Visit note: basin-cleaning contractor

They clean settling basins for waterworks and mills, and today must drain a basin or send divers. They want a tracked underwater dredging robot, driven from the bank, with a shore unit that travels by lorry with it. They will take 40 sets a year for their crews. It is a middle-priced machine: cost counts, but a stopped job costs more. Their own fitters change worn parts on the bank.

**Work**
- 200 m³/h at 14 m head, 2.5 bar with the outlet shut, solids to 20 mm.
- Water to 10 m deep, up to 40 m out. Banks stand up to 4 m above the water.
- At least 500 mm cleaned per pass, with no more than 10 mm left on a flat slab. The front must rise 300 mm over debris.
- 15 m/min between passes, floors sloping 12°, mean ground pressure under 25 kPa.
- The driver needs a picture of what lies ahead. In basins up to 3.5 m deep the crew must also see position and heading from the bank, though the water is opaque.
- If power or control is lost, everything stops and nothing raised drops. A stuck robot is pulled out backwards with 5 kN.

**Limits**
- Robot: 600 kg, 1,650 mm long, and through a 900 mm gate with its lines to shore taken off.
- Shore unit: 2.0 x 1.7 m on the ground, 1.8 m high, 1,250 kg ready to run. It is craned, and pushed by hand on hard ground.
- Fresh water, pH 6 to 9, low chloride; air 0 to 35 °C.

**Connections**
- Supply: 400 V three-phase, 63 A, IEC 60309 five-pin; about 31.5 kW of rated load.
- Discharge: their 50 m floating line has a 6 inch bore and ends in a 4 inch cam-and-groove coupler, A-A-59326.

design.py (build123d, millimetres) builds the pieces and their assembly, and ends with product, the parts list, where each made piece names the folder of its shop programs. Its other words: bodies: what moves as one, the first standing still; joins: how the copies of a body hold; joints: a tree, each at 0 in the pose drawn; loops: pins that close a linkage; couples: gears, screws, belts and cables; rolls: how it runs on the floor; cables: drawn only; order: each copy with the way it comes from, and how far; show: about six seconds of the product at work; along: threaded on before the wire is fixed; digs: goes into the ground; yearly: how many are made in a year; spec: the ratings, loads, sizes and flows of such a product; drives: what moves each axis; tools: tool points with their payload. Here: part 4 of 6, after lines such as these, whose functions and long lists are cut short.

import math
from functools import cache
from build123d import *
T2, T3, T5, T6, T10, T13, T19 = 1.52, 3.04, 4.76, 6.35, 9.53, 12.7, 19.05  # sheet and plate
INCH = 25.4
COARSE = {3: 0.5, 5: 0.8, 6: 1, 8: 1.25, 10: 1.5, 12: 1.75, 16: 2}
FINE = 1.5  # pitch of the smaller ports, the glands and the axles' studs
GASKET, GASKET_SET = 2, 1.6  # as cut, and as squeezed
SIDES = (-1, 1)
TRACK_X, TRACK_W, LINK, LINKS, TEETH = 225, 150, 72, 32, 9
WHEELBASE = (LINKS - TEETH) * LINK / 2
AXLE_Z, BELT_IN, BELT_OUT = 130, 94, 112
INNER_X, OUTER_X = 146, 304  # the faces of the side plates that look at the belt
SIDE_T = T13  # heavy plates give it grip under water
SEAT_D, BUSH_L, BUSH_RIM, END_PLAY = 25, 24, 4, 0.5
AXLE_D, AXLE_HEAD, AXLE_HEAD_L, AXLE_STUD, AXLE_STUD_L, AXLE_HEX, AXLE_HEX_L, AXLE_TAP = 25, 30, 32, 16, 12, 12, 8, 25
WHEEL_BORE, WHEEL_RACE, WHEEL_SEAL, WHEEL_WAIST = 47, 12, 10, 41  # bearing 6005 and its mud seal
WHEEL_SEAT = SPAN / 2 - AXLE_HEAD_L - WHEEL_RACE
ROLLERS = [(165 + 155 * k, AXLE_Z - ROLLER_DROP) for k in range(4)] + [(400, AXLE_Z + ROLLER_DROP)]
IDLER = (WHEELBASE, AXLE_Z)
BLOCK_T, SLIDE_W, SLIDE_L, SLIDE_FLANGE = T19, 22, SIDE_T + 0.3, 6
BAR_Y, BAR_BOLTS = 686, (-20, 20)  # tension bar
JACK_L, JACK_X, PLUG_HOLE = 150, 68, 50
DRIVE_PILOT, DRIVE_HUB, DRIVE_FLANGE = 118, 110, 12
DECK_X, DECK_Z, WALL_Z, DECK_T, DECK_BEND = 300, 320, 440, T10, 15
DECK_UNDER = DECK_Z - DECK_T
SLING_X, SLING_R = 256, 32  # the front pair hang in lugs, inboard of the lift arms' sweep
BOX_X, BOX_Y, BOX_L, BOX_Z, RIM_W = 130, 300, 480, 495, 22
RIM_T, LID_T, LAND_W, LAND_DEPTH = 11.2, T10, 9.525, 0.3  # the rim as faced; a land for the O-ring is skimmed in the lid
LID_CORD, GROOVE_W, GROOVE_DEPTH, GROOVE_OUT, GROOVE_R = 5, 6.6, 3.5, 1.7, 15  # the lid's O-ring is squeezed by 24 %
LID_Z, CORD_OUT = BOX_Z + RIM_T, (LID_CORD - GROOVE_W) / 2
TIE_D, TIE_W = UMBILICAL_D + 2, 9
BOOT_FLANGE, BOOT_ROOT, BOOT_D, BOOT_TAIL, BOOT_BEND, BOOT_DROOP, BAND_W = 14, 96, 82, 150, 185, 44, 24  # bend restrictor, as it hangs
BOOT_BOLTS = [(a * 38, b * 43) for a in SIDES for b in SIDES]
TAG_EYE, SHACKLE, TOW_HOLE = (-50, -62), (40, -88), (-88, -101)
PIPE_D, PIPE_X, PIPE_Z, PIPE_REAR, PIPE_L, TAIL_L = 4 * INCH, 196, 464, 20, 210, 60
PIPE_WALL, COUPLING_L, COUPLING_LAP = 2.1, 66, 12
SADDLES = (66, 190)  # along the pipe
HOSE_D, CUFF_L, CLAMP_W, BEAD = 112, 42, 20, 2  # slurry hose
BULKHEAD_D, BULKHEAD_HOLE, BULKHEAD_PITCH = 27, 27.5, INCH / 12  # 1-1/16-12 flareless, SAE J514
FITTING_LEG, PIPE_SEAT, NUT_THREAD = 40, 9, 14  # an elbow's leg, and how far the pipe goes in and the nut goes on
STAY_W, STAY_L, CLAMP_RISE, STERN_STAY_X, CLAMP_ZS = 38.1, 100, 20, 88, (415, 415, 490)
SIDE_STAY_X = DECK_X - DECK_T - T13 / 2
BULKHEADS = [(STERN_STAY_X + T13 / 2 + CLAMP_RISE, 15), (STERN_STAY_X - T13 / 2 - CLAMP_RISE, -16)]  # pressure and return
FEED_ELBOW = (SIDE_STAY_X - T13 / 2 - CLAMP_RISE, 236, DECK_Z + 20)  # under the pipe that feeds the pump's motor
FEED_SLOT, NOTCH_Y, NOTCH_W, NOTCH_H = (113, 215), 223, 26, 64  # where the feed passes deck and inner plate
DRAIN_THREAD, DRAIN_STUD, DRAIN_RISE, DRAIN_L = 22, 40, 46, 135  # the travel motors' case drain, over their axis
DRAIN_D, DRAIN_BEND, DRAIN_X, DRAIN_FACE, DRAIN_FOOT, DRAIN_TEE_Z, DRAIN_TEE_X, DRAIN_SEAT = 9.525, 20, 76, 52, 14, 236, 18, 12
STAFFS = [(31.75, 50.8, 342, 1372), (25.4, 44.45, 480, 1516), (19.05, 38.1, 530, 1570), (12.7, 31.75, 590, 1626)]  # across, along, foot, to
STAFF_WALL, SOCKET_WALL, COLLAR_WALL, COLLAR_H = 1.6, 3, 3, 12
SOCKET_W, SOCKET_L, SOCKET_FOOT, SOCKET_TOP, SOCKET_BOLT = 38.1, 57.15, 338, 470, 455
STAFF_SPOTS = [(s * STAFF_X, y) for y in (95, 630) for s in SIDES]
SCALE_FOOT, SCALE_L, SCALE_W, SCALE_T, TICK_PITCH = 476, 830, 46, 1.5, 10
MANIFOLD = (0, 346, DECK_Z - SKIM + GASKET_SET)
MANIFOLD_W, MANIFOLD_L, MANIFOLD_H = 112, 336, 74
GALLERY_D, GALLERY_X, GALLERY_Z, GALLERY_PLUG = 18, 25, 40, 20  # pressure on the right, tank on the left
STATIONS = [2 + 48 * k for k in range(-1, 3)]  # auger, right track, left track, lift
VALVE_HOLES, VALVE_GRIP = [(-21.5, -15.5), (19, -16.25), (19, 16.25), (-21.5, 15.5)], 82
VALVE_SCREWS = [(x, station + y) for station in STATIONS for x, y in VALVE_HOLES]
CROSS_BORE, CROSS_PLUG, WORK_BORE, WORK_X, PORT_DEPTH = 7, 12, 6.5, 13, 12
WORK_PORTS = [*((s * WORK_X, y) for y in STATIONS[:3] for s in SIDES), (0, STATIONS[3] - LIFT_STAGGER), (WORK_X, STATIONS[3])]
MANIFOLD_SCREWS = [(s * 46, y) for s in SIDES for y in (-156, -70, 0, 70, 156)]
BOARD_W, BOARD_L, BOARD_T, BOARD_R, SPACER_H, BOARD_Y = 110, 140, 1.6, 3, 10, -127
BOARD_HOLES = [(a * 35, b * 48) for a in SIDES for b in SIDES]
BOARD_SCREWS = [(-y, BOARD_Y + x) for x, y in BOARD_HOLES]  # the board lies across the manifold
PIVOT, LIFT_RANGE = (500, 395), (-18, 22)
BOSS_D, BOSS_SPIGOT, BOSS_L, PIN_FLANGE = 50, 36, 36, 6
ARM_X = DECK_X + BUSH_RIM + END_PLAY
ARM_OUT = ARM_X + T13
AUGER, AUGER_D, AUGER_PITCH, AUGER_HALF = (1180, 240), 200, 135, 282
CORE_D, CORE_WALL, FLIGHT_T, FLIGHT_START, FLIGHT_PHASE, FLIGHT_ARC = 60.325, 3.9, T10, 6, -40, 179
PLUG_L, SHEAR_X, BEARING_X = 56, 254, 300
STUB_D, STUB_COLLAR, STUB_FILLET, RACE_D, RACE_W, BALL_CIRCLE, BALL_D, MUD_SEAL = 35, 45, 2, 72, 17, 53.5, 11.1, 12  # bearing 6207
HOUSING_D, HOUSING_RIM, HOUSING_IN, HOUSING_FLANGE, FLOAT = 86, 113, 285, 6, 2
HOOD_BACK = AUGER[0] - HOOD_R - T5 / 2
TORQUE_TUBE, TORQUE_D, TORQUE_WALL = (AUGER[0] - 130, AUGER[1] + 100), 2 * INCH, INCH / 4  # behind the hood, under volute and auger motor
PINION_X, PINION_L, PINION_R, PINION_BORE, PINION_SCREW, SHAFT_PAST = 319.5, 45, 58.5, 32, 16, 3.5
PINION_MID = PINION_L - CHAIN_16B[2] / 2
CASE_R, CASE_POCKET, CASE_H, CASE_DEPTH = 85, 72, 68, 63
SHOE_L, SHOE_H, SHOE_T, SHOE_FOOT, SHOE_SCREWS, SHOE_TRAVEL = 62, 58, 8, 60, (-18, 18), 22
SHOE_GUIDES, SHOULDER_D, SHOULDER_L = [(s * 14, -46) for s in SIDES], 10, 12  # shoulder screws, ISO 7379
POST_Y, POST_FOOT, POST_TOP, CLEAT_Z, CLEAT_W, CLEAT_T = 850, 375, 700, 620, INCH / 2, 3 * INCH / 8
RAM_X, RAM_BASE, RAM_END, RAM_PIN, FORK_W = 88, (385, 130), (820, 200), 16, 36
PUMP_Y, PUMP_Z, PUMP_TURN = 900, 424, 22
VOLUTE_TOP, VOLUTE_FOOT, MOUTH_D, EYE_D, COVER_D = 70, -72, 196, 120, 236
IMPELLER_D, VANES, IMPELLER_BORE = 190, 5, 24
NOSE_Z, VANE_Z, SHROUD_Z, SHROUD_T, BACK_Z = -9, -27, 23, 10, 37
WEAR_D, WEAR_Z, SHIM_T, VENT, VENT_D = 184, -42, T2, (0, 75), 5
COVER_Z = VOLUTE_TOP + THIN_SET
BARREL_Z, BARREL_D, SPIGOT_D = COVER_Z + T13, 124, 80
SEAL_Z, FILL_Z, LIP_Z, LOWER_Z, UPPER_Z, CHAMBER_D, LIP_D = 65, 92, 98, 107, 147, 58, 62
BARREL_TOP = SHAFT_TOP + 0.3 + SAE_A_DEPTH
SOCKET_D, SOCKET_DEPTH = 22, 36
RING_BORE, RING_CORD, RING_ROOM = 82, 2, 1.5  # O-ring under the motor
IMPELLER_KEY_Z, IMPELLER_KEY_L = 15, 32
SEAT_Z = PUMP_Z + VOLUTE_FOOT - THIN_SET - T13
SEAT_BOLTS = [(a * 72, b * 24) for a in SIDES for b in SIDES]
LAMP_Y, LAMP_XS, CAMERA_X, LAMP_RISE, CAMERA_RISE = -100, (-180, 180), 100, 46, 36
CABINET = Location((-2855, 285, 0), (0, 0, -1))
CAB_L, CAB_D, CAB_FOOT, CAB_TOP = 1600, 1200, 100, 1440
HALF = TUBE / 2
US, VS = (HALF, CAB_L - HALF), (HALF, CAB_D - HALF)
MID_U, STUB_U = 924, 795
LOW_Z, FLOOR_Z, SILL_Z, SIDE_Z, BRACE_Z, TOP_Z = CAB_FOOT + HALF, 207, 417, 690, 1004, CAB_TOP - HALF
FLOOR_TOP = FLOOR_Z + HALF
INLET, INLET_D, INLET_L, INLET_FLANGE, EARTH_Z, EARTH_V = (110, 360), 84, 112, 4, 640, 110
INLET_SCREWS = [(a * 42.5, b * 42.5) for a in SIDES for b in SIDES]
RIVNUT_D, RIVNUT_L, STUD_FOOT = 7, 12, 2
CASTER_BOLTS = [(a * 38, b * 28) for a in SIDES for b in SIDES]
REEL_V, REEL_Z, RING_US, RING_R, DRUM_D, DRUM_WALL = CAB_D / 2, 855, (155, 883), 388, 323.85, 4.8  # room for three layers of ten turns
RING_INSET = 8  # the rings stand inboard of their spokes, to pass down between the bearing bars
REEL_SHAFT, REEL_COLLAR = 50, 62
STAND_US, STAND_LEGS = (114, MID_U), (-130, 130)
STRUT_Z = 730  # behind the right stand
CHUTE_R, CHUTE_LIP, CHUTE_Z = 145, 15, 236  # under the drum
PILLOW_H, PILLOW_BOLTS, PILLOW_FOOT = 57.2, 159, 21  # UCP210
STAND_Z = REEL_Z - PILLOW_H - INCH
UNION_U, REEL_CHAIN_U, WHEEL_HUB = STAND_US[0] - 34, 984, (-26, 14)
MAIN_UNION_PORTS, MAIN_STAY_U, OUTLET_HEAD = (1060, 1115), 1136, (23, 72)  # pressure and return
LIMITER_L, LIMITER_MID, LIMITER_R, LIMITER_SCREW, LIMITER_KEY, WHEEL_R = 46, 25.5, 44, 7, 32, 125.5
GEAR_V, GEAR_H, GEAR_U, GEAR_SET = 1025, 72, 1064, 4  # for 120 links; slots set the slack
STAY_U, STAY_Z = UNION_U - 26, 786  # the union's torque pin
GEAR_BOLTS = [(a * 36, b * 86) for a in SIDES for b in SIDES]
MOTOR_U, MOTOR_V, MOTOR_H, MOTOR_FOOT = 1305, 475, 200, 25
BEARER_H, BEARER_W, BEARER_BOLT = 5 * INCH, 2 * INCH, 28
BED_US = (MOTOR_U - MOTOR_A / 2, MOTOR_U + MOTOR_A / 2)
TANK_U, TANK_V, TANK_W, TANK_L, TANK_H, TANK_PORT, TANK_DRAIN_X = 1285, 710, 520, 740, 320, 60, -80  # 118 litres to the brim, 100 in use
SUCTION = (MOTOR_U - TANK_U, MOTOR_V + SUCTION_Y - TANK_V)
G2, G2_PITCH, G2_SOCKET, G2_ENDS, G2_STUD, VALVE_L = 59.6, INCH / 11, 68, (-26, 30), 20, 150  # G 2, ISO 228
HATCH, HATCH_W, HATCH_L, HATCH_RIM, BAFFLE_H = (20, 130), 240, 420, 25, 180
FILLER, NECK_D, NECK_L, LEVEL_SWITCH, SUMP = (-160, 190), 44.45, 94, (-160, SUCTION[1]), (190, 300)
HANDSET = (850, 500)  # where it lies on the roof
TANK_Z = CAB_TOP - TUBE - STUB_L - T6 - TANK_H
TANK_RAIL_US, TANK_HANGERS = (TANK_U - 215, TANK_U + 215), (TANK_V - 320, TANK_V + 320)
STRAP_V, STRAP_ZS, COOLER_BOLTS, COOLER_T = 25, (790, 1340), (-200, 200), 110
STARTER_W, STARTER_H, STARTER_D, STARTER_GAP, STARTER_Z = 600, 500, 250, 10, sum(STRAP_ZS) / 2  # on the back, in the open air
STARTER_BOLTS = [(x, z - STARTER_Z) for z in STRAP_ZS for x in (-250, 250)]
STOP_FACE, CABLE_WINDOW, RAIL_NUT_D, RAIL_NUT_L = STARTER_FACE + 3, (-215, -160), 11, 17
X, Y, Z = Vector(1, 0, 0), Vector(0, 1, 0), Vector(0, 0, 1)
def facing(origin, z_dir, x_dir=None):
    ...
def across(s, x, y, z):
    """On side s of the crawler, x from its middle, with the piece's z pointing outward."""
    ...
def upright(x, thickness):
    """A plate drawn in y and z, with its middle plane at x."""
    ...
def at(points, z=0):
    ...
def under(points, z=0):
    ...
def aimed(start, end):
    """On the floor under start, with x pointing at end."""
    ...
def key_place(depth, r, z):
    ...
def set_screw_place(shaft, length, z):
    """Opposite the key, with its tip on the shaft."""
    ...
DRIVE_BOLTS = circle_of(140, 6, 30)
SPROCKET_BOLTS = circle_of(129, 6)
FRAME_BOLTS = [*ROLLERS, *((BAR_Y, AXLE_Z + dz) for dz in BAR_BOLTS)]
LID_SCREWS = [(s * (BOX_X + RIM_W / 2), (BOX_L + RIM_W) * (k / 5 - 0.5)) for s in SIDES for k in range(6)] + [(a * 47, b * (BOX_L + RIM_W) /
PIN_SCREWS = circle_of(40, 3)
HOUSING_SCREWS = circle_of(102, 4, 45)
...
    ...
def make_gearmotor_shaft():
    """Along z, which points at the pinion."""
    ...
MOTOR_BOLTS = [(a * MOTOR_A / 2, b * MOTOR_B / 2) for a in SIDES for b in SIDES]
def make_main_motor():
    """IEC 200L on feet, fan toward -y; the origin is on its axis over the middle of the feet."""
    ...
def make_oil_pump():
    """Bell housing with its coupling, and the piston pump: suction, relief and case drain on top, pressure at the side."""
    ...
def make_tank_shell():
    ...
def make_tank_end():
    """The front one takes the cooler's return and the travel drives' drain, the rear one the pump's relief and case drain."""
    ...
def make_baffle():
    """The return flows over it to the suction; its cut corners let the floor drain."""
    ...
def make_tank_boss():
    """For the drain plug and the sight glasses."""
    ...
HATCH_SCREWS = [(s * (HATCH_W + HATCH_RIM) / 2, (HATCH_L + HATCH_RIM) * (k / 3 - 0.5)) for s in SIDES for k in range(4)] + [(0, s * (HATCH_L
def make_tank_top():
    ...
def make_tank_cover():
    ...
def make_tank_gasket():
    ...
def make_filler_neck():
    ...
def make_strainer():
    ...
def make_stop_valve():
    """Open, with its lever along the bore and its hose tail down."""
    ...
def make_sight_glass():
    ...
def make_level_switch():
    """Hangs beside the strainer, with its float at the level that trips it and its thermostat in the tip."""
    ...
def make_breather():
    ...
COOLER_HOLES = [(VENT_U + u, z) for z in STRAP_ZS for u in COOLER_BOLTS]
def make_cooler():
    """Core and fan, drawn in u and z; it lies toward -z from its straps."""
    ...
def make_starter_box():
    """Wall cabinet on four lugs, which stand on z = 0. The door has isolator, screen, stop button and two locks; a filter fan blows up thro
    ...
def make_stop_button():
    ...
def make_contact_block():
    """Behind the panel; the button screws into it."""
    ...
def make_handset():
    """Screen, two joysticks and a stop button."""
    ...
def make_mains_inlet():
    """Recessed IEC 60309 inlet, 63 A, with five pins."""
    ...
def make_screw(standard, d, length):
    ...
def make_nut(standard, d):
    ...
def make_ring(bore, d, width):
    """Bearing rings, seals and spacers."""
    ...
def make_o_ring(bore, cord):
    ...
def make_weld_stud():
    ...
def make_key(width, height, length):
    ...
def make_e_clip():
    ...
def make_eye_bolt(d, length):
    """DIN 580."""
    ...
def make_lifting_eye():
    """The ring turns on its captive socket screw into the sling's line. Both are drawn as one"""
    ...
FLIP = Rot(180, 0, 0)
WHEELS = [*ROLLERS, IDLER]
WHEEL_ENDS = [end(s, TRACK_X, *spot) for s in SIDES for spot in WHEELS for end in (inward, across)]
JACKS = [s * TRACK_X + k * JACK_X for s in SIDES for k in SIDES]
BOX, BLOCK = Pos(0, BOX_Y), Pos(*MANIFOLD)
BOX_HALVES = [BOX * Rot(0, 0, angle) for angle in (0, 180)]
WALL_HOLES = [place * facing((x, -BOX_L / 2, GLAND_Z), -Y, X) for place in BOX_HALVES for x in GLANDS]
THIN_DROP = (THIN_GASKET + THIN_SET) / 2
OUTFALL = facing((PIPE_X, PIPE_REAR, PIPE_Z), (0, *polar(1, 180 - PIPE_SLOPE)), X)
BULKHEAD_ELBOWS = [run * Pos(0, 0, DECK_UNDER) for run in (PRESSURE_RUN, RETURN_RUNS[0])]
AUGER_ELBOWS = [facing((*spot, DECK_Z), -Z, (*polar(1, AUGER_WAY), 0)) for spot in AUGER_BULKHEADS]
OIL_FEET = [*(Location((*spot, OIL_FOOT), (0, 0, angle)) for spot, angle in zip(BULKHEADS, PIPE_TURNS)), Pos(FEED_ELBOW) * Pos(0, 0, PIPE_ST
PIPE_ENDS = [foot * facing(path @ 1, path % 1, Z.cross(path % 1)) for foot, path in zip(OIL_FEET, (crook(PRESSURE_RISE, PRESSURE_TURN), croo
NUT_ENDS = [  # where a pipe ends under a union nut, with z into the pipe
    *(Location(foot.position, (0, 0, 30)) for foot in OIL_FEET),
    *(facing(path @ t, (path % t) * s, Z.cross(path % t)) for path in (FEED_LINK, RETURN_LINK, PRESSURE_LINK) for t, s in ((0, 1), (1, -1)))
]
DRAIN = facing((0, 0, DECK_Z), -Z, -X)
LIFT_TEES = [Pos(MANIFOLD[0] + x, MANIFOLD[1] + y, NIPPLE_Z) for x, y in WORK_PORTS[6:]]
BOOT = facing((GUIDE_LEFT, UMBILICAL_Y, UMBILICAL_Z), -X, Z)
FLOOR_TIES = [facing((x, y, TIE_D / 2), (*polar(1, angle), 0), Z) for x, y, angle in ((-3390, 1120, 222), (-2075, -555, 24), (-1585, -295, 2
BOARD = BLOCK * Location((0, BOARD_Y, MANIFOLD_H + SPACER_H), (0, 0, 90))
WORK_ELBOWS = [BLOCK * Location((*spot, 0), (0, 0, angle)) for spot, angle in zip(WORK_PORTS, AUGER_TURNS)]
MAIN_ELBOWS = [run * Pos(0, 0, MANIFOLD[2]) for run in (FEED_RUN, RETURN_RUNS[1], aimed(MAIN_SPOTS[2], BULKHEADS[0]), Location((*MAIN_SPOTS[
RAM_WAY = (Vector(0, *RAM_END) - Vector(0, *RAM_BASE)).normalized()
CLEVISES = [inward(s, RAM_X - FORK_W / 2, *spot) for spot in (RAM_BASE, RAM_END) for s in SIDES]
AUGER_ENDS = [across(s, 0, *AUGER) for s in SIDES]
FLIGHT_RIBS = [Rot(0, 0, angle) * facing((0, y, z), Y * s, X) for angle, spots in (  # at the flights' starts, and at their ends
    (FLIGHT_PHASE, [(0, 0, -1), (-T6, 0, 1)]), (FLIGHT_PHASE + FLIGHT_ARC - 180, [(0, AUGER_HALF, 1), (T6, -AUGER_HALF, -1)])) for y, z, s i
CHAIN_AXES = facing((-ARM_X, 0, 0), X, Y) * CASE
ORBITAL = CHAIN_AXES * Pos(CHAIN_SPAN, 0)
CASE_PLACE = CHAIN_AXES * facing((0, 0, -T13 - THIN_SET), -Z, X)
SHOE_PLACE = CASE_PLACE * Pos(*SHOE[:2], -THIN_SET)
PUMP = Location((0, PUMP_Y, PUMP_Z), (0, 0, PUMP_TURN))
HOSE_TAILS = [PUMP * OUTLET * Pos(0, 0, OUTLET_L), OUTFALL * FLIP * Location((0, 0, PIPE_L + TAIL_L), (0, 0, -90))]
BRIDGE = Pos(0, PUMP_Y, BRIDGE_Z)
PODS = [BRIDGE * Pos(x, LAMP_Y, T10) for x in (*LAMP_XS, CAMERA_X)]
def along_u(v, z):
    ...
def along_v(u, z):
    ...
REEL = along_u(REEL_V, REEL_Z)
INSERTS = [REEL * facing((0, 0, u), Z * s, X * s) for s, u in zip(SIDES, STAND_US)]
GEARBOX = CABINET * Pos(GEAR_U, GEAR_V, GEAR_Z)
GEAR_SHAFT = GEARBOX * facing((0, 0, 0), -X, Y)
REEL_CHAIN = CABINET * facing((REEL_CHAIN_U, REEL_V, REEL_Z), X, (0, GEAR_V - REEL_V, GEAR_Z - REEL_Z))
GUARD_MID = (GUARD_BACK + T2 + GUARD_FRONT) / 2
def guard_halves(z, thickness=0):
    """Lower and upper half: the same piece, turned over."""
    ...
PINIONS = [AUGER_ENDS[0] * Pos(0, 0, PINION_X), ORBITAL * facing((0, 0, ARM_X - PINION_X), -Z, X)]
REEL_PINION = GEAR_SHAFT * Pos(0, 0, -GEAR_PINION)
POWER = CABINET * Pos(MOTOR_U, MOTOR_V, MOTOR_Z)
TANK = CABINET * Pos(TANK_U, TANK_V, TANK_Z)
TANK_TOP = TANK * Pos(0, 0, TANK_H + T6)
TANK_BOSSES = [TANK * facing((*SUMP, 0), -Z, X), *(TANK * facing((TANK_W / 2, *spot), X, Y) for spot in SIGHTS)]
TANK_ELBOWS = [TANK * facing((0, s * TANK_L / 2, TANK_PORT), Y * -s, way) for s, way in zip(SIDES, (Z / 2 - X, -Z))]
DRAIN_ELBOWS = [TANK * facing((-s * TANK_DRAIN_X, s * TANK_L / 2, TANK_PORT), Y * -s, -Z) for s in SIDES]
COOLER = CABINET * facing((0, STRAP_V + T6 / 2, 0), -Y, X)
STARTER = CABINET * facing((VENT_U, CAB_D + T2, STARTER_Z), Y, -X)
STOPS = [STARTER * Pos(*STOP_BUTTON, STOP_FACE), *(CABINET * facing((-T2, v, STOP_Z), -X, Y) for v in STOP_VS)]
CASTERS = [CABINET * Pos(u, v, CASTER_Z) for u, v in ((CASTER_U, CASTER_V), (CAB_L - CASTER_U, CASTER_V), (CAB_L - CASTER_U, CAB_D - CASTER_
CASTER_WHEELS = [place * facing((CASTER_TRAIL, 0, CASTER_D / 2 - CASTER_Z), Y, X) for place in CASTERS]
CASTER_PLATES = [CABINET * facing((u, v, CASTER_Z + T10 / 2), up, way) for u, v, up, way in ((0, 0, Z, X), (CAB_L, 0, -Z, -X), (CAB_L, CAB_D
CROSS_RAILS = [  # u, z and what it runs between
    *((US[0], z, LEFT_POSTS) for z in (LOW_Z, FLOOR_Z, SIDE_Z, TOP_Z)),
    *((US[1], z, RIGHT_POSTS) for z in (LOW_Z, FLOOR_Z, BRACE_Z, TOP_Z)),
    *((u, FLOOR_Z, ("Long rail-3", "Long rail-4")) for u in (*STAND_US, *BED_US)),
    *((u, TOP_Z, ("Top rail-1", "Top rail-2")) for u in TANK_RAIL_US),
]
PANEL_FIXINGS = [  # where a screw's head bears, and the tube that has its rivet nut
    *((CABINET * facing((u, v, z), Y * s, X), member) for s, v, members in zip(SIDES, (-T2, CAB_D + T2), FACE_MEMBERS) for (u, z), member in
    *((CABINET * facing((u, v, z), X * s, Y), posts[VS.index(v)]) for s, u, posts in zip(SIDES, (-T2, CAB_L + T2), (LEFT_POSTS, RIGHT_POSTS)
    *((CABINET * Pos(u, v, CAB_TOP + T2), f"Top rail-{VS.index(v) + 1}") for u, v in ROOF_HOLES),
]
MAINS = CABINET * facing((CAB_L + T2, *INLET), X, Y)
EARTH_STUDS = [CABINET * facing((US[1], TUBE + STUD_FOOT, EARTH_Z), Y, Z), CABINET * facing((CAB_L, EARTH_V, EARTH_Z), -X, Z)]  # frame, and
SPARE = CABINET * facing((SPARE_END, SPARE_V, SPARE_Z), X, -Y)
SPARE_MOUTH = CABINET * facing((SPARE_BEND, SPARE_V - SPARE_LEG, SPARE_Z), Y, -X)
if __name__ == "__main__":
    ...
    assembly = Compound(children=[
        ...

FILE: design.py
        *[BOOT * place * make_screw("ISO4762", 8, 25) for place in at(BOOT_BOLTS, BOOT_FLANGE)],  # Restrictor bolt
        BOOT * on_boot(BOOT_DROOP) * Pos(0, 0, 2) * make_ring(BOOT_D, BOOT_D + 2, BAND_W),  # Restrictor band-1
        *[place * make_ring(TIE_D - 4, TIE_D, TIE_W) for place in FLOOR_TIES],  # Sleeve tie
        *[upright(s * SLING_X, T13) * make_sling_lug() for s in SIDES],  # Sling lug
        *[facing((INNER_X, NOTCH_Y + s * (NOTCH_W / 2 + T10), DECK_UNDER), -Y, X) * make_feed_guard() for s in SIDES],  # Feed guard
        Pos(*TAG_EYE, WALL_Z + T5) * make_eye_bolt(10, 17),  # Rope eye-1
        Pos(*TAG_EYE, WALL_Z) * FLIP * make_nut("ISO4032", 10),  # Eye nut-1
        upright(DECK_X - DECK_T - T6 / 2, T6) * make_outlet_guard(),  # Outlet guard-1
        OUTFALL * Pos(0, 0, -SADDLES[0]) * make_pipe_saddle(),  # Pipe saddle-1
        OUTFALL * Pos(0, 0, -SADDLES[1]) * make_front_saddle(),  # Front saddle-1
        OUTFALL * FLIP * make_discharge_pipe(),  # Discharge pipe-1
        OUTFALL * FLIP * Pos(0, 0, PIPE_L) * make_hose_tail(),  # Hose tail-1
        *[place * make_coupling() for place in (OUTFALL, SPARE_MOUTH * FLIP)],  # Coupling
        OUTFALL * Pos(0, 0, COUPLING_L - COUPLING_LAP - 10) * make_outlet_spider(),  # Outlet spider-1
        *[place * make_bulkhead_elbow() for place in BULKHEAD_ELBOWS],  # Bulkhead elbow
        *[place * Rot(0, 0, 30) * make_lock_nut(BULKHEAD_D, 35, 10) for place in at(BULKHEADS, DECK_Z)],  # Bulkhead nut
        *[place * Pos(0, 0, PIPE_SEAT - NUT_THREAD) * make_union_nut() for place in NUT_ENDS],  # Union nut
        Pos(0, 0, 0) * make_feed_link(),  # Feed link-1
        Pos(0, 0, 0) * make_return_link(),  # Return link-1
        Pos(0, 0, 0) * make_pressure_link(),  # Pressure link-1
        aimed(FEED_ELBOW, MAIN_SPOTS[0]) * Pos(0, 0, FEED_ELBOW[2]) * make_feed_elbow(),  # Feed elbow-1
        PIPE_ENDS[2] * make_hose_union(),  # Hose union-1
        OIL_FEET[0] * make_pressure_pipe(),  # Pressure pipe-1
        OIL_FEET[1] * make_return_pipe(),  # Return pipe-1
        OIL_FEET[2] * make_bridge_pipe(),  # Bridge pipe-1
        facing((STERN_STAY_X, BOX_Y - BOX_L / 2, CLAMP_ZS[0]), -Y, X) * make_pipe_stay(),  # Pipe stay-1
        Pos(SIDE_STAY_X, FEED_ELBOW[1], CLAMP_ZS[2] + 20 - STAY_L) * make_pipe_stay(),  # Pipe stay-2
        *[Location((*spot, z), (0, 0, angle)) * make_pipe_clamp() for spot, z, angle in zip([*BULKHEADS, FEED_ELBOW[:2]], CLAMP_ZS, (0, 180, 180))],  # Pipe clamp
        *[place * make_quick_coupling() for place in PIPE_ENDS[:2]],  # Quick coupling
        DRAIN * make_drain_coupling(),  # Drain coupling-1
        DRAIN * Pos(0, 0, DECK_T) * make_lock_nut(DRAIN_THREAD, 30, 7),  # Drain nut-1
        Pos(0, 0, DRAIN_TEE_Z) * make_drain_tee(),  # Drain tee-1
        *[Rot(0, 0, angle) * make_drain_link() for angle in (180, 0)],  # Drain link
        *[Pos(s * DRAIN_X, 0, AXLE_Z + DRAIN_FACE) * make_drain_stud() for s in SIDES],  # Drain stud
        *[Pos(s * DRAIN_X, 0, AXLE_Z - DRAIN_FACE) * FLIP * make_plug(14) for s in SIDES],  # Case plug
        *[place * make_auger_bulkhead() for place in AUGER_ELBOWS],  # Auger bulkhead
        *[place * Pos(0, 0, DECK_T) * make_lock_nut(16, 22, 6) for place in AUGER_ELBOWS],  # Auger bulkhead nut
        # tracks
        *[facing((s * TRACK_X, 0, AXLE_Z), X, Y) * make_track() for s in SIDES],  # Track
        *[across(s, INNER_X, 0, AXLE_Z) * make_drive_case() for s in SIDES],  # Drive case
        *[across(s, INNER_X, 0, AXLE_Z) * make_drive_hub() for s in SIDES],  # Drive hub
        *[across(s, INNER_X + DRIVE_FLANGE, y, AXLE_Z + z) * make_screw("ISO4762", 10, 25) for s in SIDES for y, z in DRIVE_BOLTS],  # Drive bolt
        *[across(s, TRACK_X - T19 / 2, 0, AXLE_Z) * make_sprocket() for s in SIDES],  # Sprocket
        *[across(s, TRACK_X + T19 / 2, y, AXLE_Z + z) * make_screw("ISO4762", 8, 30) for s in SIDES for y, z in SPROCKET_BOLTS],  # Sprocket screw
        *[across(s, INNER_X, *spot) * make_axle() for s in SIDES for spot in WHEELS],  # Axle
        *[across(s, INNER_X, *spot) * make_axle_collar() for s in SIDES for spot in WHEELS],  # Axle collar
        *[across(s, INNER_X, *IDLER) * make_slide_nut() for s in SIDES],  # Slide nut
        *[across(s, TRACK_X, *spot) * make_roller() for s in SIDES for spot in ROLLERS],  # Roller
        *[across(s, TRACK_X, *IDLER) * make_idler_hub() for s in SIDES],  # Idler hub
        *[across(s, TRACK_X - T19 / 2, *IDLER) * make_idler_disc() for s in SIDES],  # Idler disc
        *[end * Pos(0, 0, WHEEL_SEAT) * make_ring(AXLE_D, 32, WHEEL_RACE) for end in WHEEL_ENDS],  # Wheel inner ring
        *[end * Pos(0, 0, WHEEL_SEAT) * make_ring(32.4, WHEEL_BORE, WHEEL_RACE) for end in WHEEL_ENDS],  # Wheel outer ring
        *[end * Pos(0, 0, WHEEL_SEAT + WHEEL_RACE + 1) * make_ring(AXLE_HEAD, WHEEL_BORE, WHEEL_SEAL) for end in WHEEL_ENDS],  # Wheel seal
        *[across(s, x, *IDLER) * make_tension_block() for s in SIDES for x in (INNER_X, OUTER_X - BLOCK_T)],  # Tension block
        *[across(s, TRACK_X, BAR_Y, AXLE_Z) * make_tension_bar() for s in SIDES],  # Tension bar
        *[facing((x, WHEELBASE - INCH - JACK_L, AXLE_Z), -Y, Z) * make_screw("ISO4017", 12, JACK_L) for x in JACKS],  # Jack screw
        *[facing((x, BAR_Y - INCH / 2, AXLE_Z), -Y, Z) * make_nut("ISO4032", 12) for x in JACKS],  # Jack nut
        *[upright(s * (OUTER_X + SIDE_T / 2), SIDE_T) * make_outer_plate() for s in SIDES],  # Outer plate
        *[across(s, OUTER_X + SIDE_T, *spot) * make_screw("ISO7380", 10, 35) for s in SIDES for spot in (*FRAME_BOLTS, IDLER)],  # Outer bolt
        # valve box
        *[place * make_box_wall() for place in BOX_HALVES],  # Box wall
        BOX * Pos(0, 0, BOX_Z) * make_box_rim(),  # Box rim-1
        BOX * Pos(0, 0, LID_Z + (LAND_DEPTH - GROOVE_DEPTH) / 2) * make_lid_o_ring(),  # Lid O-ring-1
        BOX * Pos(0, 0, LID_Z) * make_lid(),  # Lid-1
        *[BOX * place * make_screw("ISO4762", 6, 20) for place in at(LID_SCREWS, LID_Z + LID_T)],  # Lid screw
        *[place * make_subsea_connector() for place in WALL_HOLES[:2]],  # Subsea connector
        WALL_HOLES[2] * make_box_relief(),  # Box relief-1
        BLOCK * LEAK_SEAT * make_leak_sensor(),  # Leak sensor-1
        BLOCK * LEAK_SEAT * Pos(0, 0, 12) * make_screw("ISO4762", 5, 20),  # Sensor screw-1
        *[place * make_gland() for place in WALL_HOLES[3:]],  # Gland
        BLOCK * Pos(0, 0, -(GASKET + GASKET_SET) / 2) * make_manifold_gasket(),  # Manifold gasket-1
        BLOCK * make_manifold(),  # Manifold-1
        *[BLOCK * place * make_screw("ISO4762", 8, 25) for place in under(MANIFOLD_SCREWS, DECK_UNDER - MANIFOLD[2])],  # Manifold screw
        BLOCK * Pos(0, STATIONS[0], MANIFOLD_H) * make_valve(),  # Auger valve-1
        *[BLOCK * Pos(0, station, MANIFOLD_H) * make_valve() for station in STATIONS[1:]],  # Valve
        *[BLOCK * place * make_screw("ISO4762", 5, 90) for place in at(VALVE_SCREWS, MANIFOLD_H + VALVE_GRIP)],  # Valve screw
        BLOCK * POPPET * make_pump_valve(),  # Pump valve-1
        *[BLOCK * place * make_plug(GALLERY_PLUG) for place in PLUGGED_ENDS],  # Gallery plug
        *[BLOCK * place * make_plug(CROSS_PLUG) for place in (*CROSS_WAYS, LIFT_WAY)],  # Cross plug
        *[place * make_work_elbow() for place in WORK_ELBOWS],  # Work elbow
        *[BLOCK * place * make_work_nipple() for place in at(WORK_PORTS[2:6])],  # Work nipple
        *[BLOCK * place * make_work_nipple() for place in at(WORK_PORTS[6:])],  # Tee stud
        *[place * make_main_elbow() for place in MAIN_ELBOWS[:2]],  # Main elbow
        MAIN_ELBOWS[2] * make_pressure_elbow(),  # Pressure elbow-1
        MAIN_ELBOWS[3] * make_long_elbow(),  # Long elbow-1
        *[place * make_lift_tee() for place in LIFT_TEES],  # Lift tee
        *[BLOCK * place * make_ring(3.2, 6, SPACER_H) for place in at(BOARD_SCREWS, MANIFOLD_H)],  # Board spacer
        BOARD * make_driver_board(),  # Driver board-1
        *[BOARD * place * make_screw("ISO4762", 3, 20) for place in at(BOARD_HOLES, BOARD_T)],  # Board screw
        # depth staffs
        *[place * make_staff_socket() for place in at(STAFF_SPOTS)],  # Staff socket
        *[place * make_staff(0) for place in at(STAFF_SPOTS)],  # First section
        *[place * make_staff(1) for place in at(STAFF_SPOTS)],  # Second section
        *[place * make_staff(2) for place in at(STAFF_SPOTS)],  # Third section
        *[place * make_staff(3) for place in at(STAFF_SPOTS)],  # Fourth section
        *[place * make_collar(0) for place in at(STAFF_SPOTS, STAFFS[0][3])],  # First collar
        *[place * make_collar(1) for place in at(STAFF_SPOTS, STAFFS[1][3])],  # Second collar
        *[place * make_collar(2) for place in at(STAFF_SPOTS, STAFFS[2][3])],  # Third collar
        *[place * make_staff_cap() for place in at(STAFF_SPOTS, STAFFS[3][3])],  # Staff cap
        *[facing((x, y + outer[1] / 2 + COLLAR_WALL, outer[3] + COLLAR_H / 2), Y, X) * make_collar_insert() for x, y in STAFF_SPOTS for outer in STAFFS[:-1]],  # Collar insert
        *[facing((x, y + inner[1] / 2 + 8, outer[3] + COLLAR_H / 2), Y, X) * make_screw("ISO4026", 5, 8) for x, y in STAFF_SPOTS for outer, inner in zip(STAFFS, STAFFS[1:])],  # Collar screw
        *[facing((x - STAFFS[0][0] / 2, y - SCALE_W / 2, SCALE_FOOT), -X, Z) * make_depth_scale() for x, y in STAFF_SPOTS],  # Depth scale
        *[facing((x, y - SOCKET_L / 2, SOCKET_BOLT), -Y, X) * make_screw("ISO4762", 6, 70) for x, y in STAFF_SPOTS],  # Staff bolt
        *[facing((x, y + SOCKET_L / 2, SOCKET_BOLT), Y, X) * make_nut("ISO7040", 6) for x, y in STAFF_SPOTS],  # Staff nut
        # head
        AUGER_ENDS[1] * make_hood(),  # Hood-1
        upright(-ARM_X - T13 / 2, T13) * make_left_arm(),  # Left arm-1
        upright(ARM_X + T13 / 2, T13) * make_right_arm(),  # Right arm-1
        facing((0, HOOD_BACK, AUGER[1]), -Y, Z) * make_suction_pipe(),  # Suction pipe-1
        facing((0, PUMP_Y, SEAT_Z), -Z, Y) * make_suction_riser(),  # Suction riser-1
        *[upright(s * RAM_X, T13) * make_pump_gusset() for s in SIDES],  # Pump gusset
        across(1, 0, *TORQUE_TUBE) * make_torque_tube(),  # Torque tube-1
        Pos(0, PUMP_Y, SEAT_Z) * make_pump_seat(),  # Pump seat-1
        Pos(ARM_OUT + INCH / 2, POST_Y) * make_marker_post(),  # Marker post-1
        Location((ARM_OUT + INCH / 2, POST_Y - (INCH + CLEAT_T) / 2, CLEAT_Z), (0, 112, 0)) * make_cleat(),  # Cleat-1
        *[across(s, ARM_OUT, *PIVOT) * make_pivot_pin() for s in SIDES],  # Pivot pin
        *[across(s, ARM_OUT, *PIVOT) * place * make_screw("ISO7380", 6, 16) for s in SIDES for place in at(PIN_SCREWS, PIN_FLANGE)],  # Pin screw
        *[facing((s * RAM_X, *RAM_BASE), RAM_WAY, X) * make_ram_barrel() for s in SIDES],  # Ram barrel
        *[facing((s * RAM_X, *RAM_END), RAM_WAY, X) * make_ram_rod() for s in SIDES],  # Ram rod
        *[place * make_clevis_pin() for place in CLEVISES],  # Clevis pin
        *[place * Pos(0, 0, -FORK_W - 1.6) * make_e_clip() for place in CLEVISES],  # Pin clip
        # auger
        AUGER_ENDS[0] * make_auger_tube(),  # Auger tube-1
        *[end * make_auger_plug() for end in AUGER_ENDS],  # Auger plug
        *[AUGER_ENDS[0] * Location((0, 0, FLIGHT_START + k * AUGER_PITCH / 2), (0, 0, FLIGHT_PHASE + 180 * k)) * make_right_hand_flight() for k in range(4)],  # Right-hand flight
        *[AUGER_ENDS[0] * Location((0, 0, -FLIGHT_START - k * AUGER_PITCH / 2), (0, 0, FLIGHT_PHASE + 180 * k)) * make_left_hand_flight() for k in range(4)],  # Left-hand flight
        *[AUGER_ENDS[0] * place * make_flight_rib() for place in FLIGHT_RIBS],  # Flight rib
        AUGER_ENDS[0] * make_drive_stub(),  # Drive stub-1
        AUGER_ENDS[1] * make_idle_stub(),  # Idle stub-1
        *[end * facing((CORE_D / 2, 0, SHEAR_X), X, Z) * make_screw("ISO4762", 8, 75) for end in AUGER_ENDS],  # Shear bolt
        *[end * facing((-CORE_D / 2, 0, SHEAR_X), -X, Z) * make_nut("ISO7040", 8) for end in AUGER_ENDS],  # Shear nut
        AUGER_ENDS[0] * make_open_housing(),  # Open housing-1
        AUGER_ENDS[1] * make_closed_housing(),  # Closed housing-1
        *[end * Pos(0, 0, BEARING_X) * make_inner_ring() for end in AUGER_ENDS],  # Auger inner ring
        *[end * Pos(0, 0, BEARING_X) * make_outer_ring() for end in AUGER_ENDS],  # Auger outer ring
        *[end * Pos(0, 0, HOUSING_IN + 1) * make_ring(STUB_COLLAR, RACE_D, MUD_SEAL) for end in AUGER_ENDS],  # Auger seal
        *[end * place * make_screw("ISO7380", 6, 16) for end in AUGER_ENDS for place in at(HOUSING_SCREWS, ARM_OUT + HOUSING_FLANGE)],  # Housing screw
        ORBITAL * make_auger_motor(),  # Auger motor-1
        ORBITAL * make_auger_motor_shaft(),  # Auger motor shaft-1
        *[ORBITAL * place * make_screw("ISO4762", 12, 25) for place in at(SAE_A_HOLES, 13)],  # Auger motor bolt

        *[place * make_pinion() for place in PINIONS],  # Pinion
        *[place * key_place(5, PINION_BORE / 2, PINION_KEY) * make_key(10, 8, PINION_KEY_L) for place in PINIONS],  # Pinion key
        *[place * set_screw_place(PINION_BORE, 16, PINION_SCREW) * make_screw("ISO4026", 8, 16) for place in PINIONS],  # Pinion screw
        CHAIN_AXES * Pos(0, 0, ARM_X - PINION_X - PINION_MID) * make_auger_chain(),  # Auger chain-1
        CASE_PLACE * Pos(0, 0, -THIN_DROP) * make_case_gasket(),  # Case gasket-1
        CASE_PLACE * make_chain_case(),  # Chain case-1
        CASE_PLACE * Pos(0, 0, CASE_H) * make_oil_plug(),  # Oil plug-1
        *[CASE_PLACE * place * make_screw("ISO4762", 6, 80) for place in at(CASE_SCREWS, CASE_H)],  # Case screw
        SHOE_PLACE * make_chain_shoe(),  # Chain shoe-1
        *[SHOE_PLACE * place * make_shoulder_screw() for place in at(SHOE_GUIDES)],  # Shoe guide
        *[CASE_PLACE * facing((SHOE[0] + x, SHOE[1] + SHOE_T + 45, SHOE[2]), Y, X) * make_screw("ISO4026", 8, 45) for x in SHOE_SCREWS],  # Shoe screw
        *[CASE_PLACE * facing((SHOE[0] + x, CASE_R, SHOE[2]), Y, X) * make_nut("ISO4032", 8) for x in SHOE_SCREWS],  # Shoe nut
        # pump
        Pos(0, PUMP_Y, PUMP_Z + VOLUTE_FOOT - THIN_DROP) * make_seat_gasket(),  # Seat gasket-1
        PUMP * make_volute(),  # Volute-1
        Pos(0, PUMP_Y, PUMP_Z + WEAR_Z) * make_wear_shim(),  # Wear shim-1
        Pos(0, PUMP_Y, PUMP_Z + WEAR_Z + SHIM_T) * make_wear_plate(),  # Wear plate-1
        *[tail * Pos(0, 0, -CUFF_L) * make_ring(PIPE_D - 0.6, HOSE_D, CUFF_L) for tail in HOSE_TAILS],  # Hose cuff
        *[tail * Pos(0, 0, 2 - CUFF_L) * make_hose_clamp() for tail in HOSE_TAILS],  # Hose clamp
        *[Pos(0, PUMP_Y) * place * make_screw("ISO4762", 10, 55) for place in under(SEAT_BOLTS, SEAT_Z)],  # Seat bolt
        PUMP * Pos(0, 0, COVER_Z - THIN_DROP) * make_cover_gasket(),  # Cover gasket-1
        PUMP * Pos(0, 0, COVER_Z) * make_pump_cover(),  # Pump cover-1
        *[PUMP * place * make_screw("ISO4762", 8, 25) for place in at(COVER_BOLTS[2:], BARREL_Z)],  # Cover bolt
        PUMP * make_pump_barrel(),  # Pump barrel-1
        *[PUMP * place * make_screw("ISO4762", 8, 25) for place in under(BARREL_BOLTS, COVER_Z)],  # Barrel bolt
        PUMP * make_pump_shaft(),  # Pump shaft-1
        *[PUMP * Pos(0, 0, z) * make_inner_ring() for z in (LOWER_Z, UPPER_Z)],  # Pump inner ring
        *[PUMP * Pos(0, 0, z) * make_outer_ring() for z in (LOWER_Z, UPPER_Z)],  # Pump outer ring
        PUMP * Pos(0, 0, SEAL_Z) * make_ring(31, 45, 8),  # Seal seat-1
        PUMP * Pos(0, 0, BACK_Z) * make_ring(30, 44, SEAL_Z - BACK_Z),  # Seal head-1
        PUMP * Pos(0, 0, LIP_Z) * make_ring(30, LIP_D, 7),  # Lip seal-1
        *[PUMP * place * make_chamber_plug() for place in FILL_PORTS],  # Chamber plug
        PUMP * make_impeller(),  # Impeller-1
        PUMP * key_place(4, IMPELLER_BORE / 2, IMPELLER_KEY_Z) * make_key(8, 7, IMPELLER_KEY_L),  # Impeller key-1
        PUMP * Pos(0, 0, NOSE_Z - T5) * make_impeller_washer(),  # Impeller washer-1
        PUMP * Pos(0, 0, NOSE_Z - T5) * FLIP * make_screw("ISO4017", 10, 20),  # Impeller screw-1
        PUMP * Pos(0, 0, BARREL_TOP - RING_ROOM / 2) * make_o_ring(RING_BORE, RING_CORD),  # Motor O-ring-1
        PUMP * Pos(0, 0, BARREL_TOP) * make_pump_motor(),  # Pump motor-1
        PUMP * Pos(0, 0, BARREL_TOP) * make_pump_motor_shaft(),  # Pump motor shaft-1
        PUMP * key_place(3.5, SOCKET_D / 2, MOTOR_KEY_Z) * make_key(6, 6, MOTOR_KEY_L),  # Motor key-1
        *[PUMP * place * make_screw("ISO4762", 10, 30) for place in at(SAE_A_HOLES, BARREL_TOP + 13)],  # Pump motor bolt
        BRIDGE * make_lamp_bridge(),  # Lamp bridge-1
        *[BRIDGE * place * make_screw("ISO4762", 8, 35) for place in at(BRIDGE_BOLTS, T10)],  # Bridge bolt
        *[place * make_lamp() for place in PODS[:2]],  # Lamp
        *[place * make_window(LAMP_D, LAMP_L, LAMP_RISE) for place in PODS[:2]],  # Lamp glass
        PODS[2] * make_camera(),  # Camera-1
        PODS[2] * make_window(CAMERA_D, CAMERA_L, CAMERA_RISE),  # Camera glass-1
        *[place * Pos(0, 0, -T10) * FLIP * make_screw("ISO4762", 8, 20) for place in PODS],  # Lamp screw
        # cabinet frame
        *[CABINET * Location((u, v, 0), (0, 0, 180 + 90 * k)) * make_corner_post() for k, (u, v) in enumerate(CORNERS)],  # Corner post
        *[CABINET * place * make_post_plug() for place in at(CORNERS, CAB_TOP)],  # Post plug
        *[along_u(v, z) * make_long_rail() for z in (LOW_Z, FLOOR_Z) for v in VS],  # Long rail
        *[along_u(v, TOP_Z) * make_top_rail() for v in VS],  # Top rail
        *[along_u(v, SILL_Z) * make_sill_rail() for v in VS],  # Sill rail
        *[CABINET * Location((MID_U, v, 0), (0, 0, 90 * s)) * make_mid_post() for s, v in zip(SIDES, VS)],  # Mid post
        *[CABINET * Pos(STUB_U, v, LOW_Z + HALF) * make_frame_stub() for v in VS],  # Frame stub
        *[CABINET * Pos(u, v, TANK_Z + TANK_H + T6) * make_frame_stub() for u in TANK_RAIL_US for v in TANK_HANGERS],  # Frame stub
        *[along_v(u, z) * make_cross_rail() for u, z, _ in CROSS_RAILS],  # Cross rail
        *[CABINET * Pos(u, REEL_V + v) * make_stand_leg() for u in STAND_US for v in STAND_LEGS],  # Stand leg
        along_v(MID_U, STRUT_Z) * make_stand_strut(),  # Stand strut-1
        *[CABINET * facing((u, REEL_V, STAND_Z + INCH / 2), Y, Z) * make_bearing_bar() for u in STAND_US],  # Bearing bar
        *[along_u(STRAP_V, z) * make_cooler_strap() for z in STRAP_ZS],  # Cooler strap
        *[along_u(VS[1], z) * make_starter_rail() for z in STRAP_ZS],  # Starter rail
        along_u(REEL_V, CHUTE_Z) * Pos(0, 0, STAND_US[0] + HALF) * make_hose_chute(),  # Hose chute-1
        *[CABINET * facing((u - s * BEARER_BOLT, MOTOR_V, FLOOR_TOP + BEARER_H / 2), Y * s, Z) * make_motor_bearer() for s, u in zip(SIDES, BED_US)],  # Motor bearer
        GEARBOX * Pos(0, 0, -GEAR_H - T10) * make_gear_plate(),  # Gear plate-1
        *[place * make_caster_plate() for place in CASTER_PLATES],  # Caster plate
        *[place * make_caster_fork() for place in CASTERS],  # Caster fork
        *[place * make_caster_wheel() for place in CASTER_WHEELS],  # Caster wheel
        *[caster * place * make_screw("ISO4762", 8, 12) for caster in CASTERS for place in under(CASTER_BOLTS, -4)],  # Caster bolt
        # reel
        *[REEL * Pos(0, 0, u - s * RING_INSET) * make_reel_ring() for s, u in zip(SIDES, RING_US)],  # Reel ring
        *[REEL * Pos(0, 0, u) * make_reel_star() for u in RING_US],  # Reel star
        REEL * make_drum(),  # Drum-1
        REEL * make_union_stub(),  # Union stub-1
        REEL * make_wheel_stub(),  # Wheel stub-1
        REEL * make_coil(),  # Umbilical coil-1
        *[REEL * Pos(0, 0, u) * make_pillow_block() for u in STAND_US],  # Pillow block
        *[place * make_pillow_insert() for place in INSERTS],  # Pillow insert
        *[insert * place * make_screw("ISO4026", 8, 8) for insert in INSERTS for place in INSERT_SCREWS],  # Insert screw
        *[CABINET * Pos(u, REEL_V + s * PILLOW_BOLTS / 2, REEL_Z - PILLOW_H + PILLOW_FOOT) * make_screw("ISO4762", 16, 40) for u in STAND_US for s in SIDES],  # Pillow bolt
        CABINET * Pos(0, REEL_V, STAY_Z) * make_union_stay(),  # Union stay-1
        CABINET * facing((MAIN_STAY_U, REEL_V, TANK_Z - STAY_ROOT), X, Z) * make_union_stay(),  # Union stay-2
        REEL * make_union_body(),  # Union body-1
        REEL * make_union_rotor(),  # Union rotor-1
        REEL * make_main_union_body(),  # Main union body-1
        REEL * make_main_union_rotor(),  # Main union rotor-1
        REEL * Pos(0, 0, STUB_START) * make_outlet_head(),  # Outlet head-1
        REEL * Pos(0, 0, REEL_CHAIN_U) * make_chain_wheel(),  # Chain wheel-1
        REEL * key_place(5.5, REEL_SHAFT / 2, WHEEL_KEY_U) * make_key(14, 9, WHEEL_KEY_L),  # Wheel key-1
        REEL * set_screw_place(REEL_SHAFT, 16, REEL_CHAIN_U - 15) * make_screw("ISO4026", 8, 16),  # Wheel screw-1
        REEL_CHAIN * make_reel_chain(),  # Reel chain-1
        *[place * make_guard_back() for place in guard_halves(GUARD_BACK, T2)],  # Guard back
        *[place * make_guard_rim() for place in guard_halves(GUARD_MID)],  # Guard rim
        *[place * make_guard_front() for place in guard_halves(GUARD_FRONT, T2)],  # Guard front
        *[REEL_CHAIN * facing((x, -T2, GUARD_MID), -Y, Z) * make_nut("ISO4032", 5) for x in GUARD_SCREWS],  # Guard nut
        *[REEL_CHAIN * facing((x, T2, GUARD_MID), Y, Z) * make_screw("ISO7380", 5, 10) for x in GUARD_SCREWS],  # Guard screw
        GEARBOX * make_gearmotor(),  # Gearmotor-1
        GEAR_SHAFT * make_gearmotor_shaft(),  # Gearmotor shaft-1
        REEL_PINION * make_reel_pinion(),  # Reel pinion-1
        REEL_PINION * key_place(4, SEAT_D / 2, LIMITER_L / 2) * make_key(8, 7, LIMITER_KEY),  # Reel pinion key-1
        REEL_PINION * set_screw_place(SEAT_D, 12, LIMITER_SCREW) * make_screw("ISO4026", 5, 12),  # Reel pinion screw-1
        *[GEARBOX * place * make_screw("ISO4762", 8, 20) for place in under(GEAR_BOLTS, -GEAR_H - T10)],  # Gearmotor bolt
        # power unit
        POWER * make_main_motor(),  # Main motor-1
        POWER * make_oil_pump(),  # Oil pump-1
        *[POWER * place * make_screw("ISO4762", 16, 50) for place in under(MOTOR_BOLTS, -MOTOR_H - T6)],  # Foot bolt
        *[POWER * place * make_nut("ISO4032", 16) for place in at(MOTOR_BOLTS, MOTOR_FOOT - MOTOR_H)],  # Foot nut
        TANK * make_tank_shell(),  # Tank shell-1
        *[TANK * facing((0, s * (TANK_L / 2 - T6), 0), Y * s, X * -s) * make_tank_end() for s in SIDES],  # Tank end
        TANK * Pos(0, 0, TANK_H) * make_tank_top(),  # Tank top-1
        TANK * facing((0, 0, 0), -Y, X) * make_baffle(),  # Baffle-1
        *[place * make_tank_boss() for place in TANK_BOSSES],  # Tank boss
        TANK_BOSSES[0] * Pos(0, 0, T13) * make_plug(16),  # Drain plug-1
        *[place * Pos(0, 0, T13) * make_sight_glass() for place in TANK_BOSSES[1:]],  # Sight glass
        TANK * Pos(*SUCTION, G2_ENDS[0]) * make_ring(G2, G2_SOCKET, G2_ENDS[1] - G2_ENDS[0]),  # Suction socket-1
        TANK * Pos(*SUCTION, G2_ENDS[0]) * make_stop_valve(),  # Stop valve-1
        TANK * Pos(*SUCTION, G2_ENDS[1]) * make_strainer(),  # Strainer-1
        TANK_TOP * Pos(*HATCH, (GASKET_SET - GASKET) / 2) * make_tank_gasket(),  # Tank gasket-1
        TANK_TOP * Pos(*HATCH, GASKET_SET) * make_tank_cover(),  # Tank cover-1
        *[TANK_TOP * Pos(HATCH) * place * make_screw("ISO4762", 6, 12) for place in at(HATCH_SCREWS, GASKET_SET + T5)],  # Tank cover screw
        TANK_TOP * Pos(LEVEL_SWITCH) * make_level_switch(),  # Level switch-1
        TANK_TOP * Pos(FILLER) * make_filler_neck(),  # Filler neck-1
        TANK_TOP * Pos(*FILLER, NECK_L) * make_breather(),  # Breather-1
        *[place * make_tank_elbow() for place in TANK_ELBOWS],  # Tank elbow
        *[place * make_drain_elbow() for place in DRAIN_ELBOWS],  # Drain elbow
        COOLER * make_cooler(),  # Cooler-1
        *[COOLER * place * make_screw("ISO4762", 8, 16) for place in at(COOLER_HOLES, T6)],  # Cooler bolt
        STARTER * make_starter_box(),  # Starter box-1
        *[STARTER * place * make_ring(8, RAIL_NUT_D, RAIL_NUT_L) for place in at(STARTER_BOLTS, -T2 - RAIL_NUT_L)],  # Rail nut
        *[STARTER * place * make_screw("ISO4762", 8, 30) for place in at(STARTER_BOLTS, STARTER_GAP)],  # Hanger bolt
        *[place * make_stop_button() for place in STOPS],  # Stop button
        *[place * Pos(0, 0, -T2) * make_contact_block() for place in STOPS[1:]],  # Contact block
        CABINET * Pos(*HANDSET, CAB_TOP + T2) * make_handset(),  # Handset-1
        # panels
        CABINET * facing((0, 0, 0), -Y, X) * make_face_panel(),  # Face panel-1
        CABINET * facing((0, CAB_D + T2, 0), -Y, X) * make_back_panel(),  # Back panel-1
        CABINET * facing((-T2, 0, 0), X, Y) * make_left_panel(),  # Left panel-1
        CABINET * facing((CAB_L, 0, 0), X, Y) * make_right_panel(),  # Right panel-1
        CABINET * Pos(0, 0, CAB_TOP) * make_roof(),  # Roof-1
        *[place * Pos(0, 0, -T2 - RIVNUT_L) * make_ring(5, RIVNUT_D, RIVNUT_L) for place, _ in PANEL_FIXINGS],  # Rivet nut
        *[place * make_screw("ISO7380", 5, 16) for place, _ in PANEL_FIXINGS],  # Panel screw
        EARTH_STUDS[0] * make_weld_stud(),  # Earth stud-1
        EARTH_STUDS[1] * Pos(0, 0, -T2) * FLIP * make_screw("ISO7380", 6, 12),  # Earth screw-1
        *[place * make_ring(6.4, 14, 2) for place in EARTH_STUDS],  # Earth lug
        *[place * Pos(0, 0, 2) * make_nut("ISO4032", 6) for place in EARTH_STUDS],  # Earth nut
        *[CABINET * place * make_lifting_eye() for place in at(CORNERS, CAB_TOP)],  # Lifting eye
        MAINS * make_mains_inlet(),  # Mains inlet-1
        *[MAINS * place * make_screw("ISO7380", 5, 12) for place in at(INLET_SCREWS, INLET_FLANGE)],  # Inlet screw
        *[MAINS * place * make_nut("ISO4032", 5) for place in under(INLET_SCREWS, -T2)],  # Inlet nut
        SPARE * make_extension_pipe(),  # Extension pipe-1
        SPARE_MOUTH * make_extension_leg(),  # Extension leg-1
        SPARE * FLIP * make_cam_coupler(),  # Cam coupler-1
        *[place * make_wear_ring() for place in (SPARE * Pos(0, 0, SPARE_BEND - SPARE_END - 80), SPARE_MOUTH * Pos(0, 0, COUPLING_LAP + 2))],  # Wear ring
    ])


# ================================================================ product
def made(material, finish, *names, **more):
    return {name: {"folder": name.lower().replace(" ", "_").replace("-", "_"), "material": material, "finish": finish, **more} for name in names}


def bought(name, finish="stainless steel", material=None, grams=None, threads=None):
    given = {"bought": name, "finish": finish, "material": material, "grams": grams, "threads": threads}
    return {key: value for key, value in given.items() if value}


def stock(sizes):
    """Standard parts in stainless steel."""
    return {name: bought(size, material=STAINLESS) for size, names in sizes.items() for name in names}


def male(d, start, end, pitch=None):
    return {"male": True, "d": d, "pitch": pitch or COARSE.get(d, FINE), "from": list(start), "to": list(end)}


def female(d, start, end, pitch=None):
    return {**male(d, start, end, pitch), "male": False}


def tapped(d, points, z0, z1, pitch=None):
    return [female(d, (*p, z0), (*p, z1), pitch) for p in points]


def stud(d, length, pitch=FINE):
    return [male(d, (0, 0, 0), (0, 0, length), pitch)]

def pipe_leg(way, root=Vector()):
    """The thread that takes a union nut."""
    return male(BULKHEAD_D, root + way * (FITTING_LEG - NUT_THREAD - 4), root + way * FITTING_LEG, BULKHEAD_PITCH)


def some(name, count, group=0):
    """The group-th run of count copies."""
    return [f"{name}-{group * count + k + 1}" for k in range(count)]


def one(*names):
    return [f"{name}-1" for name in names]


def put(copies, way=Z, travel=300, **more):
    return {"put": [copies] if isinstance(copies, str) else copies, "from": list(Vector(way).normalized()), "travel": travel, **more}


def lead(copies, *moves):
    """Puts copies along several straight moves, given from their place outward."""
    return {"put": [copies] if isinstance(copies, str) else copies, "path": [list(move) for move in moves]}


def each(copies, way=Z, travel=300):
    return [put(copy, way, travel) for copy in copies]


def paired(name, count, way, travel):
    """Left and right copies, each from its own side."""
    return [put(some(name, count, k), way * s, travel) for k, s in enumerate(SIDES)]


def group(name, steps, way=Z, travel=300, **more):
    return [{"group": name, "steps": steps}, put("@" + name, way, travel, **more)]


def joined(how, copy, others):
    return [[copy, other, how] for other in others]


def way_in(place, direction):
    """A direction given in a place's own axes."""
    return (place * Pos(direction)).position - place.position


def hinge(name, on, place, axis, **more):
    return {"name": name, "type": "hinge", "on": on, "moves": name, "at": list(place), "axis": list(axis), **more}


STAINLESS, MILD = "stainless steel 304", "mild steel S235"
FRAME_GREY, YELLOW = "#5b6a6c paint", "#f5c400 paint"
U, V, OUT_WAY = way_in(CABINET, X), way_in(CABINET, Y), way_in(OUTFALL, Z)
HANDS = ("left", "right")
SECTIONS, COLLARS = ("First section", "Second section", "Third section", "Fourth section"), ("First collar", "Second collar", "Third collar", "Staff cap")
TRAVEL_DRIVE = "hydraulic motor 8 cm3 with planetary gearbox 30:1 and brake, for tracks, 16 MPa, shaft seal for 10 bar in the case"
RAM = "hydraulic cylinder 40/25 x 166, double acting, with clevis ends, pilot check valve and 3 MPa cross-port relief"
ORBITAL_MOTOR = "hydraulic orbital motor 160 cm3, SAE A, 32 mm shaft, high-pressure seal, 12 MPa cross-port relief"
GEAR_MOTOR = "hydraulic gear motor 40 cm3, SAE A, 22 mm shaft, 16 MPa, high-pressure seal, anti-cavitation check"
WORM_DRIVE = "geared brake motor 400 V 0.75 kW, worm 50:1"
POWER_UNIT = "motor-pump set 400 V 30 kW, IEC 200L, pressure-compensated, 100 L/min at 16 MPa, with relief valve"
UNION, MAIN_UNION = "rotary union, 1 oil way DN12, with slip ring", "rotary union, 2 oil ways, 120 L/min, 25 MPa, with centre pipe"
LAMP, CAMERA, CASTER = "underwater LED lamp 24 V 18 W IP68", "underwater camera 24 V 3 W IP68", "castor 100 mm with brake and polyurethane tyre, 400 kg"
STARTER_BOX = ("starter box 600 x 500 x 250 with filter fan, 400 V 63 A IP55: isolator, fuses, residual-current breaker, soft starter with bypass, reversing inverter 0.75 kW, overload relays, contactors, safety relay, "
               "radio transceiver with video transmitter, 24 V 240 W supply with electronic fuse, cable glands")
CENTRE = [(0, 0)]

PIECES = {
    **made(STAINLESS, "brushed stainless steel", "Deck", "Outer plate", "Cross tube", "Ram lug", "Rear lug", "Rear plate", "Tow plate", "Pivot boss", "Umbilical guide",
           "Guide gusset", "Rating plate", "Outlet guard", "Pipe saddle", "Front saddle", "Discharge pipe", "Hose tail", "Coupling", "Outlet spider", "Pipe stay", "Sprocket", "Axle collar",
           "Roller", "Idler hub", "Idler disc", "Tension block", "Tension bar", "Box wall", "Box rim", "Lid", "Staff socket", "Hood", "Left arm", "Right arm", "Suction pipe", "Suction riser",
           "Pump gusset", "Pump seat", "Marker post", "Cleat", "Pivot pin", "Clevis pin", "Auger tube", "Auger plug", "Right-hand flight", "Left-hand flight", "Idle stub",
           "Open housing", "Closed housing", "Pump cover", "Pump barrel", "Impeller washer", "Lamp bridge", "Extension pipe", "Extension leg", "Wear ring",
           "Guide end", "Guide cheek", "Sling lug", "Feed guard", "Feed link", "Return link", "Pressure link", "Drain link", "Flight rib", "Wear shim", "Torque tube"),
    **made(STAINLESS, "brushed stainless steel", "Inner plate", threads=tapped(AXLE_STUD, ROLLERS, 0, SIDE_T, FINE)),
    **made(STAINLESS, "brushed stainless steel", "Slide nut", threads=tapped(AXLE_STUD, CENTRE, 0, -SLIDE_L - SLIDE_FLANGE, FINE)),
    **made(STAINLESS, "brushed stainless steel", "Axle", threads=[male(AXLE_STUD, (0, 0, -AXLE_RELIEF[1]), (0, 0, -AXLE_STUD_L), FINE)]),
    **made(STAINLESS, "#33363a paint", "Pressure pipe", "Return pipe", "Bridge pipe"),
    **made("stainless steel 420", "stainless steel", "Drive stub", "Pump shaft"),  # from quenched and tempered bar
    **made("phosphor bronze", "bronze", "Bush"),
    **made("rubber NBR", "black rubber", "Manifold gasket", "Cover gasket", "Seat gasket", "Case gasket", "Tank gasket"),
    **made("steel C45", "nickel", "Manifold"),
    **made("FR4", "green", "Driver board"),
    **made("aluminium 6063-T6", "#e8e8e2 paint", *SECTIONS),
    **made("PA12", "black plastic", *COLLARS),
    **made("acrylic", "#c9c760 plastic", "Depth scale"),
    **made("aluminium 6061-T6", "anodised aluminium", "Chain case", threads=[female(8, (SHOE[0] + x, CASE_R, SHOE[2]), (SHOE[0] + x, CASE_POCKET, SHOE[2])) for x in SHOE_SCREWS]),
    **made("acetal (POM)", "white plastic", "Chain shoe"),
    **made("cast iron", "#70767c paint", "Volute"),
    **made("ductile iron", "#70767c paint", "Impeller"),
    **made("wear steel 450 HB", "#70767c paint", "Wear plate"),
    **made(MILD, FRAME_GREY, "Corner post", "Post plug", "Long rail", "Top rail", "Sill rail", "Mid post", "Frame stub", "Cross rail", "Stand leg", "Stand strut", "Bearing bar",
           "Cooler strap", "Motor bearer", "Gear plate", "Union stay", "Caster plate", "Reel ring", "Reel star", "Drum", "Union stub", "Wheel stub", "Tank shell", "Tank end", "Tank top",
           "Baffle", "Tank boss", "Tank cover", "Filler neck", "Starter rail", "Hose chute"),
    **made("steel DC01", FRAME_GREY, "Guard back", "Guard rim", "Guard front"),
